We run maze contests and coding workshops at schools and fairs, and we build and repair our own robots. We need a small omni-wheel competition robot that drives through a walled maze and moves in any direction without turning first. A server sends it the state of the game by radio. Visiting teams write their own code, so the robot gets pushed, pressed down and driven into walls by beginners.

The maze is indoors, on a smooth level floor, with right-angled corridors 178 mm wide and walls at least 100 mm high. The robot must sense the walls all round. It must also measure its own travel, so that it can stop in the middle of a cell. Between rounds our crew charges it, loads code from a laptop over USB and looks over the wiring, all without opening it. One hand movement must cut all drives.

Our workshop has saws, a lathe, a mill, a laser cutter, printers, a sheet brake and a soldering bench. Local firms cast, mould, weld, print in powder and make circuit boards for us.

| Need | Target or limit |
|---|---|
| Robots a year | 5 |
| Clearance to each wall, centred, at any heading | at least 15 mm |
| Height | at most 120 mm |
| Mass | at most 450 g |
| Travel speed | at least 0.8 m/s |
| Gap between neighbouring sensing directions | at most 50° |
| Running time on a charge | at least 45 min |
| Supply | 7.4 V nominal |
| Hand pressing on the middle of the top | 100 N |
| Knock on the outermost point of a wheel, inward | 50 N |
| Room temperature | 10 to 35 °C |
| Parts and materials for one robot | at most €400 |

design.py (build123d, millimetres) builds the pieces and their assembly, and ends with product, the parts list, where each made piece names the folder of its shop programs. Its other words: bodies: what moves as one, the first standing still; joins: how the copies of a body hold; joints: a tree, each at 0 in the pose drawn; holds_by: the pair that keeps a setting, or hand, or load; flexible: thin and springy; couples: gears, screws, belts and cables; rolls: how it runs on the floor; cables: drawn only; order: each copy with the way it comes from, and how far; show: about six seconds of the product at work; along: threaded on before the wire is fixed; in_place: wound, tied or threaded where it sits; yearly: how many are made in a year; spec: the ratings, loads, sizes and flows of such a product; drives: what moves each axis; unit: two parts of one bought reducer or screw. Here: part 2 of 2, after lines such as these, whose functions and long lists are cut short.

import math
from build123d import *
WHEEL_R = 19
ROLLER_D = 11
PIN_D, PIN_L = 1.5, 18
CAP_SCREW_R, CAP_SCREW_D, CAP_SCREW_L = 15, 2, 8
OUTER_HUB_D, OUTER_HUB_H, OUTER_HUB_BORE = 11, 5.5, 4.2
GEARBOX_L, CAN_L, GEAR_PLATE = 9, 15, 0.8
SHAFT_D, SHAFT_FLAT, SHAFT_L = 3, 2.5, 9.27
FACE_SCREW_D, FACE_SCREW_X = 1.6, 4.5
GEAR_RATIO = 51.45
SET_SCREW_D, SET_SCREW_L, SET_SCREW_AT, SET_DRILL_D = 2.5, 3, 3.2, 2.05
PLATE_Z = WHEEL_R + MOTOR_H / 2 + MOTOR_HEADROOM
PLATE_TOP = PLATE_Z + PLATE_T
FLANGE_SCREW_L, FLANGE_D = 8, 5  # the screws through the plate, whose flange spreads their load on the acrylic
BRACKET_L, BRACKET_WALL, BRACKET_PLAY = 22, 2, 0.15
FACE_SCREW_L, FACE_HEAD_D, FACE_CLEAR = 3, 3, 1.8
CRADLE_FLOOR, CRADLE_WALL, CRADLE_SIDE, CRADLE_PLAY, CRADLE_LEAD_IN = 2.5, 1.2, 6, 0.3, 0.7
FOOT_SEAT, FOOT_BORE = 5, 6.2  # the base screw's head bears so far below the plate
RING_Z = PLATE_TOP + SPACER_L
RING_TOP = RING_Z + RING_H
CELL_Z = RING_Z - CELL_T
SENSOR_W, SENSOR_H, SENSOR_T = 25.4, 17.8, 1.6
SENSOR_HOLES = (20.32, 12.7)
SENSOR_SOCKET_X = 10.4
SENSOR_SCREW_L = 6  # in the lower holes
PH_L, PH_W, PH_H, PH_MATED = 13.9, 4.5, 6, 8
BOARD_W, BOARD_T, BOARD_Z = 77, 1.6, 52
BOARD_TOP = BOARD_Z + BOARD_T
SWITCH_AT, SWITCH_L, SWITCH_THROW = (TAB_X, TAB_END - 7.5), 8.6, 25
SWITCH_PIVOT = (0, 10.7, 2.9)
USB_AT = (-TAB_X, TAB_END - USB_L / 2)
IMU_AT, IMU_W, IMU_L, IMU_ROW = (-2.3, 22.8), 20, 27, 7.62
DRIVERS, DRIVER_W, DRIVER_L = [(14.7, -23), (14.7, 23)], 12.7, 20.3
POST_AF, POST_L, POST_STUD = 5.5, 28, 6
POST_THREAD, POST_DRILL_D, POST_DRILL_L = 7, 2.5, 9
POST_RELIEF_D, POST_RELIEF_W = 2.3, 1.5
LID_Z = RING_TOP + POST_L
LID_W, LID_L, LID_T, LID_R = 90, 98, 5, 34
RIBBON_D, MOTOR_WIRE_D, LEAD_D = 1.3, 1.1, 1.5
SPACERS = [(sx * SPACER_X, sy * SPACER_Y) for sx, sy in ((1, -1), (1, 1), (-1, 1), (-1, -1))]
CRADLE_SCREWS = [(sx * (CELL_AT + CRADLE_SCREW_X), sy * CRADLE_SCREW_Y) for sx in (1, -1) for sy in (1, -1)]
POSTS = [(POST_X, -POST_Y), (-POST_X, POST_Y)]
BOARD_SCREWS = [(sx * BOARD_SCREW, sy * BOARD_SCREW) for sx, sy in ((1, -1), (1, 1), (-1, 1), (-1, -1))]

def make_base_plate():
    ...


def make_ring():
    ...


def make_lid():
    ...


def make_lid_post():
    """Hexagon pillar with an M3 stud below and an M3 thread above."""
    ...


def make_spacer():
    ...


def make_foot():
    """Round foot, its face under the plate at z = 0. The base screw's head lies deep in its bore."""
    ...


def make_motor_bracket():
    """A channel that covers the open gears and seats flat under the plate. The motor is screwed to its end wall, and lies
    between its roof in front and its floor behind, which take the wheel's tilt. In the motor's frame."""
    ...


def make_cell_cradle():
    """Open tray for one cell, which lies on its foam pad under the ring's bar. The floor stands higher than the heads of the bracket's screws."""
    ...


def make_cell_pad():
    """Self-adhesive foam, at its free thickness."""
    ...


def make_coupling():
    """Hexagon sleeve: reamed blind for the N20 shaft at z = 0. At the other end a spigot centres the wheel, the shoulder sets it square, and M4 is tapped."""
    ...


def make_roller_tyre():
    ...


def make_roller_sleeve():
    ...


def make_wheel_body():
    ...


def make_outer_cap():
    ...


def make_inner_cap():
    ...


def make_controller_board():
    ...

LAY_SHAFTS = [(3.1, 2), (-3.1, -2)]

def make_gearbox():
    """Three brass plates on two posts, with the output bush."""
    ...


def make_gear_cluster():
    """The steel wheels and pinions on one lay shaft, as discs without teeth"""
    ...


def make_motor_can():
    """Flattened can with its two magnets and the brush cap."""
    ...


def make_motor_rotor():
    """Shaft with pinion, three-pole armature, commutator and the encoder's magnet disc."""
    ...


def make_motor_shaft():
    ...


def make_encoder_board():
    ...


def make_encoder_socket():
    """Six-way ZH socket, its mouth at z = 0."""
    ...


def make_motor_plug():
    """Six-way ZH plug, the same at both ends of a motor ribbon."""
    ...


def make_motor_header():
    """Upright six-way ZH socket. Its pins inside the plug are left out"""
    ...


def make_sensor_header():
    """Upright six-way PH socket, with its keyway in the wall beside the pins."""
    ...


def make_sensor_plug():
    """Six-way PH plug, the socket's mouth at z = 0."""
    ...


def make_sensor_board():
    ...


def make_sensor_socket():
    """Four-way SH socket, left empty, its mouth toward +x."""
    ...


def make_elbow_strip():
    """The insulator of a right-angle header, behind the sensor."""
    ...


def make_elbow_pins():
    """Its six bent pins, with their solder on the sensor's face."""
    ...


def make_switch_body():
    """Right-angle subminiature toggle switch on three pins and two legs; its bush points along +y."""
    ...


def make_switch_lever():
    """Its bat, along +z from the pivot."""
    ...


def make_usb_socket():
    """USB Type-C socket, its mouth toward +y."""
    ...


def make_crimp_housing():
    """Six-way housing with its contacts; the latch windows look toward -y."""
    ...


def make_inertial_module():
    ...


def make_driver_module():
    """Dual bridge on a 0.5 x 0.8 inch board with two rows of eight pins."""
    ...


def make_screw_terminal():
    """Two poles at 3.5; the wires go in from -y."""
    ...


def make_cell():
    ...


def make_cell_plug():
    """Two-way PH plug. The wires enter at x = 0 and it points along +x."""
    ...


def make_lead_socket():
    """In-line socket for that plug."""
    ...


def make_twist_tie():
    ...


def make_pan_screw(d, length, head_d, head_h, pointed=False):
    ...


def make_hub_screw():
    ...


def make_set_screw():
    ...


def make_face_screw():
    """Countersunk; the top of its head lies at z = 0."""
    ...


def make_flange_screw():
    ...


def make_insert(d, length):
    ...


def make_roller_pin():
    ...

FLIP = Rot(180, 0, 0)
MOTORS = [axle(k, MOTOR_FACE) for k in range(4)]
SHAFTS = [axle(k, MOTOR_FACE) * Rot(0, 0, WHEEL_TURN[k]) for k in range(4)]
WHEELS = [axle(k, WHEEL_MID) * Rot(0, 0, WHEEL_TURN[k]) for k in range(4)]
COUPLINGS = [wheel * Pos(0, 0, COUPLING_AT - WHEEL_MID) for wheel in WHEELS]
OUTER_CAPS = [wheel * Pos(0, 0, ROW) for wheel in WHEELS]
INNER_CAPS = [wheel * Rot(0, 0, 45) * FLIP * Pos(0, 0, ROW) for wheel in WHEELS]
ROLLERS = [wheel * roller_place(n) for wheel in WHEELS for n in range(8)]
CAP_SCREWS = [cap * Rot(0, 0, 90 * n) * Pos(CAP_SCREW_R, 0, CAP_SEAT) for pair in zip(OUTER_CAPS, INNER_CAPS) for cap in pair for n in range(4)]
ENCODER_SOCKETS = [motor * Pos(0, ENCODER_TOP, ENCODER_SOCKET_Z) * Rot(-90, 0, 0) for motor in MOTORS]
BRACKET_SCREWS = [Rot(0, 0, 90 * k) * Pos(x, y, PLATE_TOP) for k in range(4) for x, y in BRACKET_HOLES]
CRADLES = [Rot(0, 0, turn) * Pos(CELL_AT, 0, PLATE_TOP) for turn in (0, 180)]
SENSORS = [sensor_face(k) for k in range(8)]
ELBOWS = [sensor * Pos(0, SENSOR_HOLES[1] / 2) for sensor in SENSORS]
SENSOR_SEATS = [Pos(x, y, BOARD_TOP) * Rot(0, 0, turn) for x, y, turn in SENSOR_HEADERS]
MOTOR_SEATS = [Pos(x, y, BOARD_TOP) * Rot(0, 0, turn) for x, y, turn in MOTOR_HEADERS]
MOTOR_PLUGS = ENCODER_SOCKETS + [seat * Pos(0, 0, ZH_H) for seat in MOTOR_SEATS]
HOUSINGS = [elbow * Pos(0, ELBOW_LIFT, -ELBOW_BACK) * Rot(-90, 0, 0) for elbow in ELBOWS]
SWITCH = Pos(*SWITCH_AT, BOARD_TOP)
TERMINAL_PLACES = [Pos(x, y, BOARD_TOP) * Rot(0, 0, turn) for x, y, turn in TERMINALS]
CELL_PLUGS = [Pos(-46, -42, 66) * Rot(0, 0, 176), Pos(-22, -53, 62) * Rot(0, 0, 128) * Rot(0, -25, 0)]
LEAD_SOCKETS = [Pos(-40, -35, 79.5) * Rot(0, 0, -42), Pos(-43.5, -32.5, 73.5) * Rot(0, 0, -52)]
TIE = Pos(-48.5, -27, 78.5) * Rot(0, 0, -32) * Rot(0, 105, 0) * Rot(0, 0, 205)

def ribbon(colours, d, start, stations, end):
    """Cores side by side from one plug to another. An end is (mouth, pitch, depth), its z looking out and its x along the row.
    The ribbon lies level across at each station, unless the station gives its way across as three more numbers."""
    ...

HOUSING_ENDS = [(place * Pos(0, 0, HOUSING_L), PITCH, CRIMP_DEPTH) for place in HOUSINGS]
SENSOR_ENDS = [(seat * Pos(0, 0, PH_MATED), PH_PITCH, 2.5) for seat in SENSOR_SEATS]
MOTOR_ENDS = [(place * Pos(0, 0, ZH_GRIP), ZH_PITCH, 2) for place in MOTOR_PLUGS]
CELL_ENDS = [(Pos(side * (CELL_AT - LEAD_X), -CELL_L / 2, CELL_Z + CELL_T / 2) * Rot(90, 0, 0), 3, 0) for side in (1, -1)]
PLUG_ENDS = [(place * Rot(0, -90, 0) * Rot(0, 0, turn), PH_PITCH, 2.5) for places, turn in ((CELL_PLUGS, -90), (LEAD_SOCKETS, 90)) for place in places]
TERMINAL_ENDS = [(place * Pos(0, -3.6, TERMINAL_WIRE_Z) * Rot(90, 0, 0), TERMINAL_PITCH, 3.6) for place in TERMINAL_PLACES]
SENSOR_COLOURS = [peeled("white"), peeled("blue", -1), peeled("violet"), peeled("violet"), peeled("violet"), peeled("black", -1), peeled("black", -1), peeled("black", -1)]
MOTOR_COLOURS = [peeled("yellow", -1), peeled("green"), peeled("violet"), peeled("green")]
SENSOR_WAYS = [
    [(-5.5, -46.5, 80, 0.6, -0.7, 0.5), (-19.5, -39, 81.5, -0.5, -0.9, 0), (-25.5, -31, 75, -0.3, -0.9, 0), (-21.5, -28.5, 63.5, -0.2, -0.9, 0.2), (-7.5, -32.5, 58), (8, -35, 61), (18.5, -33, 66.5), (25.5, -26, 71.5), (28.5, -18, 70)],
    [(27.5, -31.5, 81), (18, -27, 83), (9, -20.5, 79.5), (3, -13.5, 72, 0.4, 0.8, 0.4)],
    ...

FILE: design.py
MOTOR_WAYS = [
    [(26, -4, 73), (17, -8.5, 72, -0.2, 0.8, -0.5), (16.5, -7.5, 55.5, 0.1, 0.9, -0.3), (14.5, -7.5, 50, 0.3, 0.9, -0.4), (9.5, -9, 43.5, 0.7, 0.6, -0.3)],
    [(25, 9.5, 72), (16, 5, 71.5, 0.1, 0.7, -0.7), (16.5, 3, 55, 0, 0.9, -0.3), (16, 2, 48, -0.1, 0.9, -0.4), (14.5, 1, 40.5, -0.1, 1, -0.3)],
    [(34.5, 13.5, 70, 0, 0.9, -0.4), (28, 22.5, 79, 0.1, 1, -0.1), (16.5, 23, 79.5, -0.2, 1, -0.2), (11, 14.5, 73, 0, 0.9, -0.3), (14, 7.5, 64, 0.3, 1, -0.2), (15, 6, 56.5, 0.2, 1, 0), (13, 7, 49.5, 0, 1, 0.1), (5, 11, 41, -0.7, 0.6, 0.3)],
    [(33, -4, 74.5), (22, -5, 78.5), (14.5, -5.5, 70, 0.1, 1, 0.3), (15, -5, 55, 0.2, 1, 0.1), (10.5, -4, 47.5, 0, 0.9, 0.5), (3.5, -3, 44.5, -0.5, 0.3, 0.8), (-3.5, -1.5, 42.5, 0.1, -0.4, 0.9), (-10, -0.5, 38.5, -0.2, -0.9, 0.4)],
]
LEAD_WAYS = [
    [(21, -28, 35), (6, -28.5, 34), (-10, -33, 34), (-19, -43, 33), (-25.5, -53, 37), (-27, -58.5, 44.5), (-23.5, -61, 55.5), (-27, -55, 64.5), (-36, -47, 67)],
    [(-25, -27.5, 34.5), (-21.5, -36.5, 31.5), (-20, -48, 32), (-18, -56, 41), (-18, -58, 52)],
    [(-43.5, 0.5, 60), (-44, -7.5, 69.5), (-46, -12, 75), (-54, -17, 79.5), (-56, -23, 80.5), (-54, -28, 80), (-49.5, -31, 79.5)],
    [(4, 1, 58.5), (-5.5, 1.5, 61), (-17, 2, 62), (-27, 4, 64.5), (-35, 3, 64.5), (-39.5, -3, 64), (-41.5, -11.5, 69), (-49, -15, 75.5), (-52.5, -19.5, 76), (-53, -23.5, 75.5), (-51, -27.5, 75)],
]
RUNS = [
    *[(SENSOR_COLOURS[k], RIBBON_D, HOUSING_ENDS[k], SENSOR_WAYS[k], SENSOR_ENDS[k]) for k in range(8)],
    *[(MOTOR_COLOURS[k], MOTOR_WIRE_D, MOTOR_ENDS[4 + k], MOTOR_WAYS[k], MOTOR_ENDS[k]) for k in range(4)],
    *[(["red", "black"], LEAD_D, end, LEAD_WAYS[k], PLUG_ENDS[k]) for k, end in enumerate(CELL_ENDS + TERMINAL_ENDS)],
]
CABLES = [core for run in RUNS for core in ribbon(*run)]

if __name__ == "__main__":
    tapping = make_pan_screw(CAP_SCREW_D, CAP_SCREW_L, 3.8, 1.66, pointed=True)
    sensor_screw = make_pan_screw(2, SENSOR_SCREW_L, 3.8, 1.66, pointed=True)
    flange_screw, face_screw, board_screw = make_flange_screw(), make_face_screw(), make_pan_screw(2.5, 6, 5, 2.1)
    base_screw, lid_screw = make_pan_screw(3, 25, 5.6, 2.4), make_pan_screw(3, 10, 5.6, 2.4)
    spacer, foot, post, bracket, cradle, pad, cell = make_spacer(), make_foot(), make_lid_post(), make_motor_bracket(), make_cell_cradle(), make_cell_pad(), make_cell()
    gearbox, cluster, can, rotor, shaft = make_gearbox(), make_gear_cluster(), make_motor_can(), make_motor_rotor(), make_motor_shaft()
    encoder, encoder_socket, motor_plug = make_encoder_board(), make_encoder_socket(), make_motor_plug()
    coupling, set_screw, hub_screw = make_coupling(), make_set_screw(), make_hub_screw()
    wheel_body, outer_cap, inner_cap = make_wheel_body(), make_outer_cap(), make_inner_cap()
    tyre, sleeve, pin = make_roller_tyre(), make_roller_sleeve(), make_roller_pin()
    sensor, sensor_socket, strip, elbow_pins = make_sensor_board(), make_sensor_socket(), make_elbow_strip(), make_elbow_pins()
    sensor_header, sensor_plug, motor_header = make_sensor_header(), make_sensor_plug(), make_motor_header()
    housing, terminal, driver = make_crimp_housing(), make_screw_terminal(), make_driver_module()
    cell_plug, lead_socket = make_cell_plug(), make_lead_socket()
    ring_insert, board_insert = make_insert(3, 5), make_insert(2.5, 4)
    assembly = Compound(children=[
        Pos(0, 0, PLATE_Z) * make_base_plate(),  # Base plate-1
        Pos(0, 0, RING_Z) * make_ring(),  # Ring-1
        Pos(0, 0, LID_Z) * make_lid(),  # Lid-1
        Pos(0, 0, BOARD_Z) * make_controller_board(),  # Controller board-1
        *[Pos(x, y, RING_Z) * FLIP * spacer for x, y in SPACERS],  # Spacer
        *[Pos(x, y, PLATE_Z) * FLIP * foot for x, y in SPACERS],  # Foot
        *[Pos(x, y, PLATE_Z - FOOT_SEAT) * FLIP * base_screw for x, y in SPACERS],  # Base screw
        *[place * ring_insert for place in [Pos(x, y, RING_Z) * FLIP for x, y in SPACERS] + [Pos(x, y, RING_TOP) for x, y in POSTS]],  # Ring insert
        *[Pos(x, y, RING_TOP) * post for x, y in POSTS],  # Lid post
        *[Pos(x, y, LID_Z + LID_T) * lid_screw for x, y in POSTS],  # Lid screw
        *[Pos(x, y, BOARD_Z) * board_insert for x, y in BOARD_SCREWS],  # Board insert
        *[Pos(x, y, BOARD_TOP) * board_screw for x, y in BOARD_SCREWS],  # Board screw
        *[place * gearbox for place in MOTORS],  # Gearbox
        *[place * Pos(x, y) * cluster for place in MOTORS for x, y in LAY_SHAFTS],  # Gear cluster
        *[place * can for place in MOTORS],  # Motor can
        *[place * rotor for place in MOTORS],  # Motor rotor
        *[place * shaft for place in SHAFTS],  # Motor shaft
        *[place * encoder for place in MOTORS],  # Encoder board
        *[place * encoder_socket for place in ENCODER_SOCKETS],  # Encoder socket
        *[place * motor_plug for place in MOTOR_PLUGS],  # Motor plug
        *[place * bracket for place in MOTORS],  # Motor bracket
        *[place * Pos(side * FACE_SCREW_X, 0, BRACKET_WALL) * face_screw for place in MOTORS for side in (1, -1)],  # Face screw
        *[place * flange_screw for place in BRACKET_SCREWS],  # Bracket screw
        *[place * cradle for place in CRADLES],  # Cell cradle
        *[Pos(x, y, PLATE_Z) * FLIP * flange_screw for x, y in CRADLE_SCREWS],  # Cradle screw
        *[place * Pos(0, 0, CRADLE_FLOOR) * pad for place in CRADLES],  # Cell pad
        *[place * Pos(0, 0, CELL_Z - PLATE_TOP) * cell for place in CRADLES],  # Cell
        *[place * coupling for place in COUPLINGS],  # Coupling
        *[place * Pos(0, SHAFT_FLAT - SHAFT_D / 2 + SET_SCREW_L, SET_SCREW_AT) * Rot(-90, 0, 0) * set_screw for place in COUPLINGS],  # Set screw
        *[place * wheel_body for place in WHEELS],  # Wheel body
        *[place * outer_cap for place in OUTER_CAPS],  # Outer cap
        *[place * inner_cap for place in INNER_CAPS],  # Inner cap
        *[place * tapping for place in CAP_SCREWS],  # Cap screw
        *[place * Pos(0, 0, OUTER_HUB_H) * hub_screw for place in OUTER_CAPS],  # Hub screw
        *[place * tyre for place in ROLLERS],  # Roller tyre
        *[place * sleeve for place in ROLLERS],  # Roller sleeve
        *[place * Pos(0, 0, -PIN_L / 2) * pin for place in ROLLERS],  # Roller pin
        *[place * sensor for place in SENSORS],  # Sensor board
        *[place * Rot(0, 0, turn) * Pos(SENSOR_SOCKET_X, 0, SENSOR_T) * sensor_socket for place in SENSORS for turn in (0, 180)],  # Sensor socket
        *[place * strip for place in ELBOWS],  # Elbow strip
        *[place * elbow_pins for place in ELBOWS],  # Elbow pins
        *[place * Pos(side * SENSOR_HOLES[0] / 2, -SENSOR_HOLES[1] / 2, SENSOR_T) * sensor_screw for place in SENSORS for side in (1, -1)],  # Sensor screw
        *[place * sensor_header for place in SENSOR_SEATS],  # Sensor header
        *[place * Pos(0, 0, PH_H) * sensor_plug for place in SENSOR_SEATS],  # Sensor plug
        *[place * motor_header for place in MOTOR_SEATS],  # Motor header
        *[place * housing for place in HOUSINGS],  # Crimp housing
        *[place * terminal for place in TERMINAL_PLACES],  # Screw terminal
        Pos(*IMU_AT, BOARD_TOP) * make_inertial_module(),  # Inertial module-1
        *[Pos(x, y, BOARD_TOP) * driver for x, y in DRIVERS],  # Driver module
        SWITCH * make_switch_body(),  # Stop switch-1
        SWITCH * Pos(SWITCH_PIVOT) * Rot(0, 0, -SWITCH_THROW / 2) * Rot(-90, 0, 0) * make_switch_lever(),  # Switch lever-1
        Pos(*USB_AT, BOARD_TOP) * make_usb_socket(),  # USB socket-1
        *[place * cell_plug for place in CELL_PLUGS],  # Cell plug
        *[place * lead_socket for place in LEAD_SOCKETS],  # Lead socket
        TIE * make_twist_tie(),  # Twist tie-1
    ])

CORRIDOR, DRIFT = 178, 10  # one cell of the maze, and the slant at which the robot crosses it
SIDES = ["front", "right", "rear", "left"]
GEARMOTOR = "N20 DC motor 6 V 1.6 A stall with 51.45:1 spur gearbox and 12-count Hall encoder"
OMNI_WHEEL = "38 mm double-row plastic omni wheel with eight rubber rollers, 2 kg"
TOGGLE = "subminiature right-angle toggle switch SPDT 28 V 3 A"
FLANGE_SCREW = {"bought": "flange-head tapping screw for plastics 2x8", "finish": "zinc steel", "material": "steel", "grams": 0.3,
                "threads": [{"male": True, "d": 2, "pitch": -0.9, "from": [0, 0, 0], "to": [0, 0, -FLANGE_SCREW_L]}]}
SENSOR = "VL6180X time-of-flight distance sensor module 3.3 V with right-angle header"


def copies(name, first, count=1):
    """Names of so many copies in a row, counted from 0."""
    return [f"{name}-{first + n + 1}" for n in range(count)]


def one(name, k):
    return f"{name}-{k + 1}"


def spot(place):
    return [round(v, 3) for v in place.position]


def way(place, local=(0, 0, 1)):
    return [round(v, 5) for v in (place * Pos(*local)).position - place.position]


def put(names, direction, travel):
    return {"put": names, "from": direction, "travel": travel}


UP, DOWN = [0, 0, 1], [0, 0, -1]


def wheel_parts(k):
    return [one(name, k) for name in ("Wheel body", "Outer cap", "Inner cap")] + [copy for name in ("Cap screw", "Roller tyre", "Roller sleeve", "Roller pin") for copy in copies(name, 8 * k, 8)]


def motor_steps(k):
    """The motor slides into its bracket from behind, the coupling is pushed home on the shaft, and the whole goes under the plate."""
    unit = [one(name, k) for name in ("Gearbox", "Motor can", "Motor rotor", "Motor shaft", "Encoder board", "Encoder socket")] + copies("Gear cluster", 2 * k, 2)
    out = way(MOTORS[k])
    return [{"group": f"drive {k + 1}", "steps": [
                {"put": [one("Motor bracket", k)]}, put(unit, way(MOTORS[k], (0, 0, -1)), 35), put(copies("Face screw", 2 * k, 2), out, 15),
                put([one("Coupling", k)], out, 15), put([one("Set screw", k)], way(COUPLINGS[k], (0, 1, 0)), 6)]},
            put([f"@drive {k + 1}"], DOWN, 25), put(copies("Bracket screw", 4 * k, 4), UP, 15)]


def sensor_steps(k):
    out = way(SENSORS[k])
    return [put([one(name, k) for name in ("Sensor board", "Elbow strip", "Elbow pins")] + copies("Sensor socket", 2 * k, 2), out, 15), put(copies("Sensor screw", 2 * k, 2), out, 10)]


def cell_steps(k):
    """A cell is charged in place through its outside plug. To renew it, the four base screws come out and the ring lifts on the motor ribbons' slack; the wheels stay on."""
    return [put([one("Cell cradle", k)], UP, 15), put(copies("Cradle screw", 2 * k, 2), DOWN, 20), put([one("Cell pad", k)], UP, 15), put([one("Cell", k)], UP, 15)]


SOLDERED = copies("Sensor header", 0, 8) + copies("Motor header", 0, 4) + copies("Screw terminal", 0, 2) + copies("Driver module", 0, 2) + ["Inertial module-1", "Stop switch-1", "USB socket-1"]


def travel(distance, seconds):
    """The front and rear wheels drive along the corridor, while the side wheels carry the robot across it without turning it."""
    along, across = distance * math.cos(math.radians(DRIFT)), distance * math.sin(math.radians(DRIFT))
    turn = math.degrees(across / WHEEL_R)
    rollers = {f"roller {8 * k + n + 1}": round(math.degrees(slip / (ROLLER_D / 2)), 1) for k, slip in enumerate((across, -along, -across, along)) for n in range(8)}
    return {"move": {"roll": distance, "right wheel": -turn, "left wheel": turn, **rollers}, "seconds": seconds}


product = {
    "name": "Omni-wheel maze robot",
    "yearly": 5,
    "pieces": {
        "Base plate": {"folder": "base_plate", "material": "acrylic", "finish": "white plastic"},
        "Ring": {"folder": "ring", "material": "PLA", "finish": "#0a62d8 plastic"},
        "Lid": {"folder": "lid", "material": "acrylic", "finish": "clear"},
        "Controller board": {"folder": "controller_board", "material": "FR4", "finish": "#2c1646 plastic"},
        "Spacer": {"folder": "spacer", "material": "acetal (POM)", "finish": "white plastic"},
        "Foot": {"folder": "foot", "material": "acetal (POM)", "finish": "white plastic"},
        "Lid post": {"folder": "lid_post", "material": "aluminium 7075-T6", "finish": "aluminium",
                     "threads": [{"male": True, "d": 3, "pitch": 0.5, "from": [0, 0, -POST_RELIEF_W], "to": [0, 0, -POST_STUD]}, {"male": False, "d": 3, "pitch": 0.5, "from": [0, 0, POST_L], "to": [0, 0, POST_L - POST_THREAD]}]},
        "Motor bracket": {"folder": "motor_bracket", "material": "PA12", "finish": "white plastic"},
        "Cell cradle": {"folder": "cell_cradle", "material": "PA12", "finish": "#1c1c1e plastic"},
        "Coupling": {"folder": "coupling", "material": "aluminium 7075-T6", "finish": "aluminium"},
        "Cell pad": {"folder": "cell_pad", "material": "foam", "finish": "#2a2a2c foam"},
        "Wheel body": {"bought": OMNI_WHEEL, "finish": "#1c1c1e plastic", "material": "PA6", "grams": 3.8},
        "Outer cap": {"bought": OMNI_WHEEL, "finish": "#1c1c1e plastic", "material": "PA6", "grams": 1.4},
        "Inner cap": {"bought": OMNI_WHEEL, "finish": "#1c1c1e plastic", "material": "PA6", "grams": 1.4},
        "Roller tyre": {"bought": OMNI_WHEEL, "finish": "#3c3c3e rubber", "material": "TPE", "grams": 1.1},
        "Roller sleeve": {"bought": OMNI_WHEEL, "finish": "#1c1c1e plastic", "material": "acetal (POM)", "grams": 0.1},
        "Roller pin": {"bought": OMNI_WHEEL, "finish": "steel", "material": "steel", "grams": 0.25},
        "Cap screw": {"bought": OMNI_WHEEL, "finish": "chrome", "material": "steel", "grams": 0.25},
        "Base screw": {"bought": "ISO7045 M3x25"},
        "Lid screw": {"bought": "ISO7045 M3x10"},
        "Board screw": {"bought": "ISO7045 M2.5x6"},
        "Face screw": {"bought": "countersunk cross-recess screw M1.6x3", "finish": "zinc steel", "material": "steel", "grams": 0.06,
                       "threads": [{"male": True, "d": FACE_SCREW_D, "pitch": 0.35, "from": [0, 0, -1], "to": [0, 0, -FACE_SCREW_L]}]},
        "Bracket screw": FLANGE_SCREW,
        "Cradle screw": FLANGE_SCREW,
        "Set screw": {"bought": "ISO4026 M2.5x3"},
        "Hub screw": {"bought": "ISO4762 M4x12", "finish": "stainless steel"},
        "Sensor screw": {"bought": "TAPPING 2x6"},
        "Ring insert": {"bought": "INSERT M3x5"},
        "Board insert": {"bought": "INSERT M2.5x4"},
        "Gearbox": {"bought": GEARMOTOR, "finish": "brass", "material": "brass", "grams": 2.2,
                    "threads": [{"male": False, "d": FACE_SCREW_D, "pitch": 0.35, "from": [x, 0, 0], "to": [x, 0, -GEAR_PLATE]} for x in (FACE_SCREW_X, -FACE_SCREW_X)]},
        "Gear cluster": {"bought": GEARMOTOR, "finish": "steel", "material": "steel", "grams": 0.35},
        "Motor can": {"bought": GEARMOTOR, "finish": "zinc steel", "material": "steel", "grams": 3.6},
        "Motor rotor": {"bought": GEARMOTOR, "finish": "blackened steel", "material": "steel", "grams": 2.4},
        "Motor shaft": {"bought": GEARMOTOR, "finish": "steel", "material": "steel", "grams": 0.8},
        "Encoder board": {"bought": GEARMOTOR, "finish": "#1d7a45 plastic", "material": "FR4", "grams": 0.5},
        "Encoder socket": {"bought": GEARMOTOR, "finish": "#efe8d4 plastic", "material": "PA6", "grams": 0.2},
        "Motor plug": {"bought": "JST ZH plug 6-way 1 A with crimp contacts", "finish": "black plastic", "material": "PA6", "grams": 0.2},
        "Motor header": {"bought": "JST ZH keyed board socket 6-way 1 A", "finish": "black plastic", "material": "PA6", "grams": 0.2},
        "Sensor board": {"bought": SENSOR, "finish": "#151517 plastic", "material": "FR4", "grams": 1.5},
        "Sensor socket": {"bought": SENSOR, "finish": "#e9e0c6 plastic", "material": "PA6", "grams": 0.1},
        "Elbow strip": {"bought": SENSOR, "finish": "black plastic", "material": "PA6", "grams": 0.1},
        "Elbow pins": {"bought": SENSOR, "finish": "chrome", "material": "brass", "grams": 0.3},
        "Sensor header": {"bought": "JST PH keyed board socket 6-way 2 A", "finish": "black plastic", "material": "PA6", "grams": 0.3},
        "Sensor plug": {"bought": "JST PH plug 6-way 2 A with crimp contacts", "finish": "black plastic", "material": "PA6", "grams": 0.35},
        "Crimp housing": {"bought": "crimp housing plug 1x6 2.54 mm 3 A with contacts", "finish": "black plastic", "material": "PA6", "grams": 0.7},
        "Screw terminal": {"bought": "screw terminal block 2-way 3.5 mm 10 A", "finish": "#5fae6e plastic", "material": "PA6", "grams": 1.1},
        "Inertial module": {"bought": "BNO055 inertial module 3.3 V", "finish": "#151517 plastic", "material": "FR4", "grams": 3},
        "Driver module": {"bought": "DRV8833 dual H-bridge driver module 10.8 V 2 A peak, with its current-sense pins brought out and no sense resistors of its own", "finish": "#151517 plastic", "material": "FR4", "grams": 1.8},
        "Stop switch": {"bought": TOGGLE, "finish": "black plastic", "material": "PA6", "grams": 1.4},
        "Switch lever": {"bought": TOGGLE, "finish": "chrome", "material": "brass", "grams": 0.5},
        "USB socket": {"bought": "USB Type-C socket 16-pin", "finish": "stainless steel", "material": "stainless steel", "grams": 0.6},
        "Cell": {"bought": "LiPo cell 702040 3.7 V 550 mAh 20C with protection board and thermistor", "finish": "aluminium", "material": "lithium polymer", "grams": 12},  # the protection board reads the thermistor, so only two leads come out
        "Cell plug": {"bought": "JST PH plug 2-way 2 A with crimp contacts", "finish": "white plastic", "material": "PA6", "grams": 0.2},
        "Lead socket": {"bought": "JST PH in-line socket 2-way 2 A with crimp contacts", "finish": "white plastic", "material": "PA6", "grams": 0.4},
        "Twist tie": {"bought": "plastic-coated wire twist tie 1.1 x 60", "finish": "black plastic", "material": "PVC", "grams": 0.1, "flexible": True},
    },
    "bodies": {
        "frame": ["Base plate-1"],
        "switch lever": ["Switch lever-1"],
        **{f"{side} wheel": [one(name, k) for name in ("Motor shaft", "Coupling", "Set screw", "Wheel body", "Outer cap", "Inner cap", "Hub screw")] + copies("Cap screw", 8 * k, 8) + copies("Roller pin", 8 * k, 8) for k, side in enumerate(SIDES)},
        **{f"{side} rotor": [one("Motor rotor", k)] for k, side in enumerate(SIDES)},
        **{f"roller {n + 1}": [one("Roller tyre", n), one("Roller sleeve", n)] for n in range(32)},
    },
    # The hub screws, set screws and face screws also get thread locker, which is not listed
    "joins": [
        *[[name, "Ring-1", "press"] for name in copies("Ring insert", 0, 6) + copies("Board insert", 0, 4)],  # knurled, and melted in with an iron
        *[[name, "Controller board-1", "solder"] for name in SOLDERED],
        *[[one("Crimp housing", k), one("Elbow pins", k), "press"] for k in range(8)],  # spring contacts that unplug by hand
        *[[one("Sensor plug", k), one("Sensor header", k), "press"] for k in range(8)],  # a friction lock that unplugs by hand
        *[[one("Motor plug", k), socket, "press"] for k, socket in enumerate(copies("Encoder socket", 0, 4) + copies("Motor header", 0, 4))],  # a friction lock that unplugs by hand
        *[[one("Cell pad", k), one("Cell cradle", k), "glue"] for k in range(2)],
    ],
    "joints": [
        *[{"name": f"{side} wheel", "type": "hinge", "on": "frame", "moves": f"{side} wheel", "at": spot(MOTORS[k]), "axis": way(MOTORS[k])} for k, side in enumerate(SIDES)],
        *[{"name": f"{side} rotor", "type": "hinge", "on": "frame", "moves": f"{side} rotor", "at": spot(MOTORS[k] * Pos(0, 0, -GEARBOX_L)), "axis": way(MOTORS[k])} for k, side in enumerate(SIDES)],
        *[{"name": f"roller {n + 1}", "type": "hinge", "on": f"{SIDES[n // 8]} wheel", "moves": f"roller {n + 1}", "at": spot(place), "axis": way(place)} for n, place in enumerate(ROLLERS)],
        {"name": "stop switch", "type": "hinge", "on": "frame", "moves": "switch lever", "at": spot(SWITCH * Pos(SWITCH_PIVOT)), "axis": UP, "range": [0, SWITCH_THROW], "holds_by": ["Switch lever-1", "Stop switch-1"]},
    ],
    "couples": [{"follows": f"{side} rotor", "drive": f"{side} wheel", "ratio": GEAR_RATIO, "between": [one("Motor rotor", k), one("Motor shaft", k)], "unit": True} for k, side in enumerate(SIDES)],
    # 590 rpm free at 6 V. The motor bears 21 mN m for good and would stall at 84 mN m and 1.6 A; its bridge stops at 0.4 A, which gives 17. A wheel slips at 15.
    "drives": [{"joint": f"{side} wheel", "by": [one("Motor can", k), one("Motor shaft", k)], "rated": 0.017, "peak": 0.017, "speed": 3540, "brake": False} for k, side in enumerate(SIDES)],
    # The robot travels in any direction and turns on the spot
    "rolls": {"along": [math.cos(math.radians(DRIFT)), math.sin(math.radians(DRIFT)), 0], "wheels": [[f"{SIDES[k]} wheel", *copies("Roller tyre", 8 * k, 8)] for k in (0, 2)]},
    # Rails:
    #   7.4 V, 1.9 A at most (four bridges at 0.4 A, and 0.3 A for the converter), 0.5 A in a run and 0.7 A with all wheels jammed: two cells in series, each through its 2 A PH plug,
    #     socket and lead to a screw terminal, then a resettable fuse that holds 1.1 A and trips by 1.95 A, a reverse-polarity transistor and the transistor of the stop switch.
    #   3.3 V, 0.6 A: step-down converter on the controller board, for the radio controller, inertial module, sensors and encoders.
    # Front and left motor: driver module A2; right and rear motor: driver module A3. Each bridge is pulsed to 6 V at most and brakes by shorting its winding. A 0.5 ohm resistor on the
    #   board limits it to 0.4 A, so a jammed motor takes 0.6 W of the 0.8 W that it bears for good. The drivers' fault line goes to the controller.
    #   The links that ground a module's two sense pins as it is sold are cut before it is soldered in, so that all of a motor's current passes that resistor.
    #   A six-core ribbon with keyed ZH plugs from J9 to J12 reaches each: two motor leads, 3.3 V, ground, and encoder A and B to the controller.
    # Distance sensors: a six-core ribbon from a keyed PH plug on J1 to J8 reaches each: shutdown, interrupt, data, clock, ground and 3.3 V.
    # Programming and log: the USB socket behind the ring, data only, with a TVS array on both data lines.
    # Each core runs on into its crimp contact or terminal; the contacts and stripped ends are not drawn
    "cables": CABLES,
    "order": [
        {"put": ["Base plate-1"]},
        *[step for k in range(4) for step in motor_steps(k)],
        put(copies("Motor plug", 0, 4), UP, 15),
        *[step for k in range(2) for step in cell_steps(k)],
        put(copies("Spacer", 0, 4), UP, 15),
        {"group": "ring", "steps": [
            {"put": ["Ring-1"]},
            put(copies("Ring insert", 0, 4), DOWN, 10),
            put(copies("Ring insert", 4, 2) + copies("Board insert", 0, 4), UP, 12),
            put(copies("Lid post", 0, 2), UP, 10),
            *[step for k in range(8) for step in sensor_steps(k)]]},
        put(["@ring"], UP, 30),
        put(copies("Foot", 0, 4), DOWN, 30),
        put(copies("Base screw", 0, 4), DOWN, 50),
        {"group": "controller", "steps": [{"put": ["Controller board-1"]}, put(SOLDERED + ["Switch lever-1"], UP, 12)]},
        put(["@controller"], UP, 45),
        put(copies("Board screw", 0, 4), UP, 20),
        put(copies("Crimp housing", 0, 8) + copies("Sensor plug", 0, 8) + copies("Motor plug", 4, 4), UP, 20),
        put(copies("Cell plug", 0, 2) + copies("Lead socket", 0, 2), [0, -1, 0], 30),
        {"put": ["Twist tie-1"], "in_place": "tied"},
        *[step for k in range(4) for step in (put(wheel_parts(k), way(WHEELS[k]), 25), put([one("Hub screw", k)], way(WHEELS[k]), 15))],
        put(["Lid-1"], UP, 15),
        put(copies("Lid screw", 0, 2), UP, 15),
    ],
    "show": [{"move": {"stop switch": SWITCH_THROW}, "seconds": 0.3}, travel(CORRIDOR, 1.4), travel(-CORRIDOR, 2.8), travel(0, 1.4), {"move": {"stop switch": 0}, "seconds": 0.3}],
    "spec": {"grams": 395, "volts": 7.4, "loads": [{"on": "Lid-1", "newtons": 100, "way": DOWN, "at": [0, 0, LID_Z + LID_T]}, {"on": "Hub screw-1", "newtons": 50, "way": [0, 1, 0]}]},
}
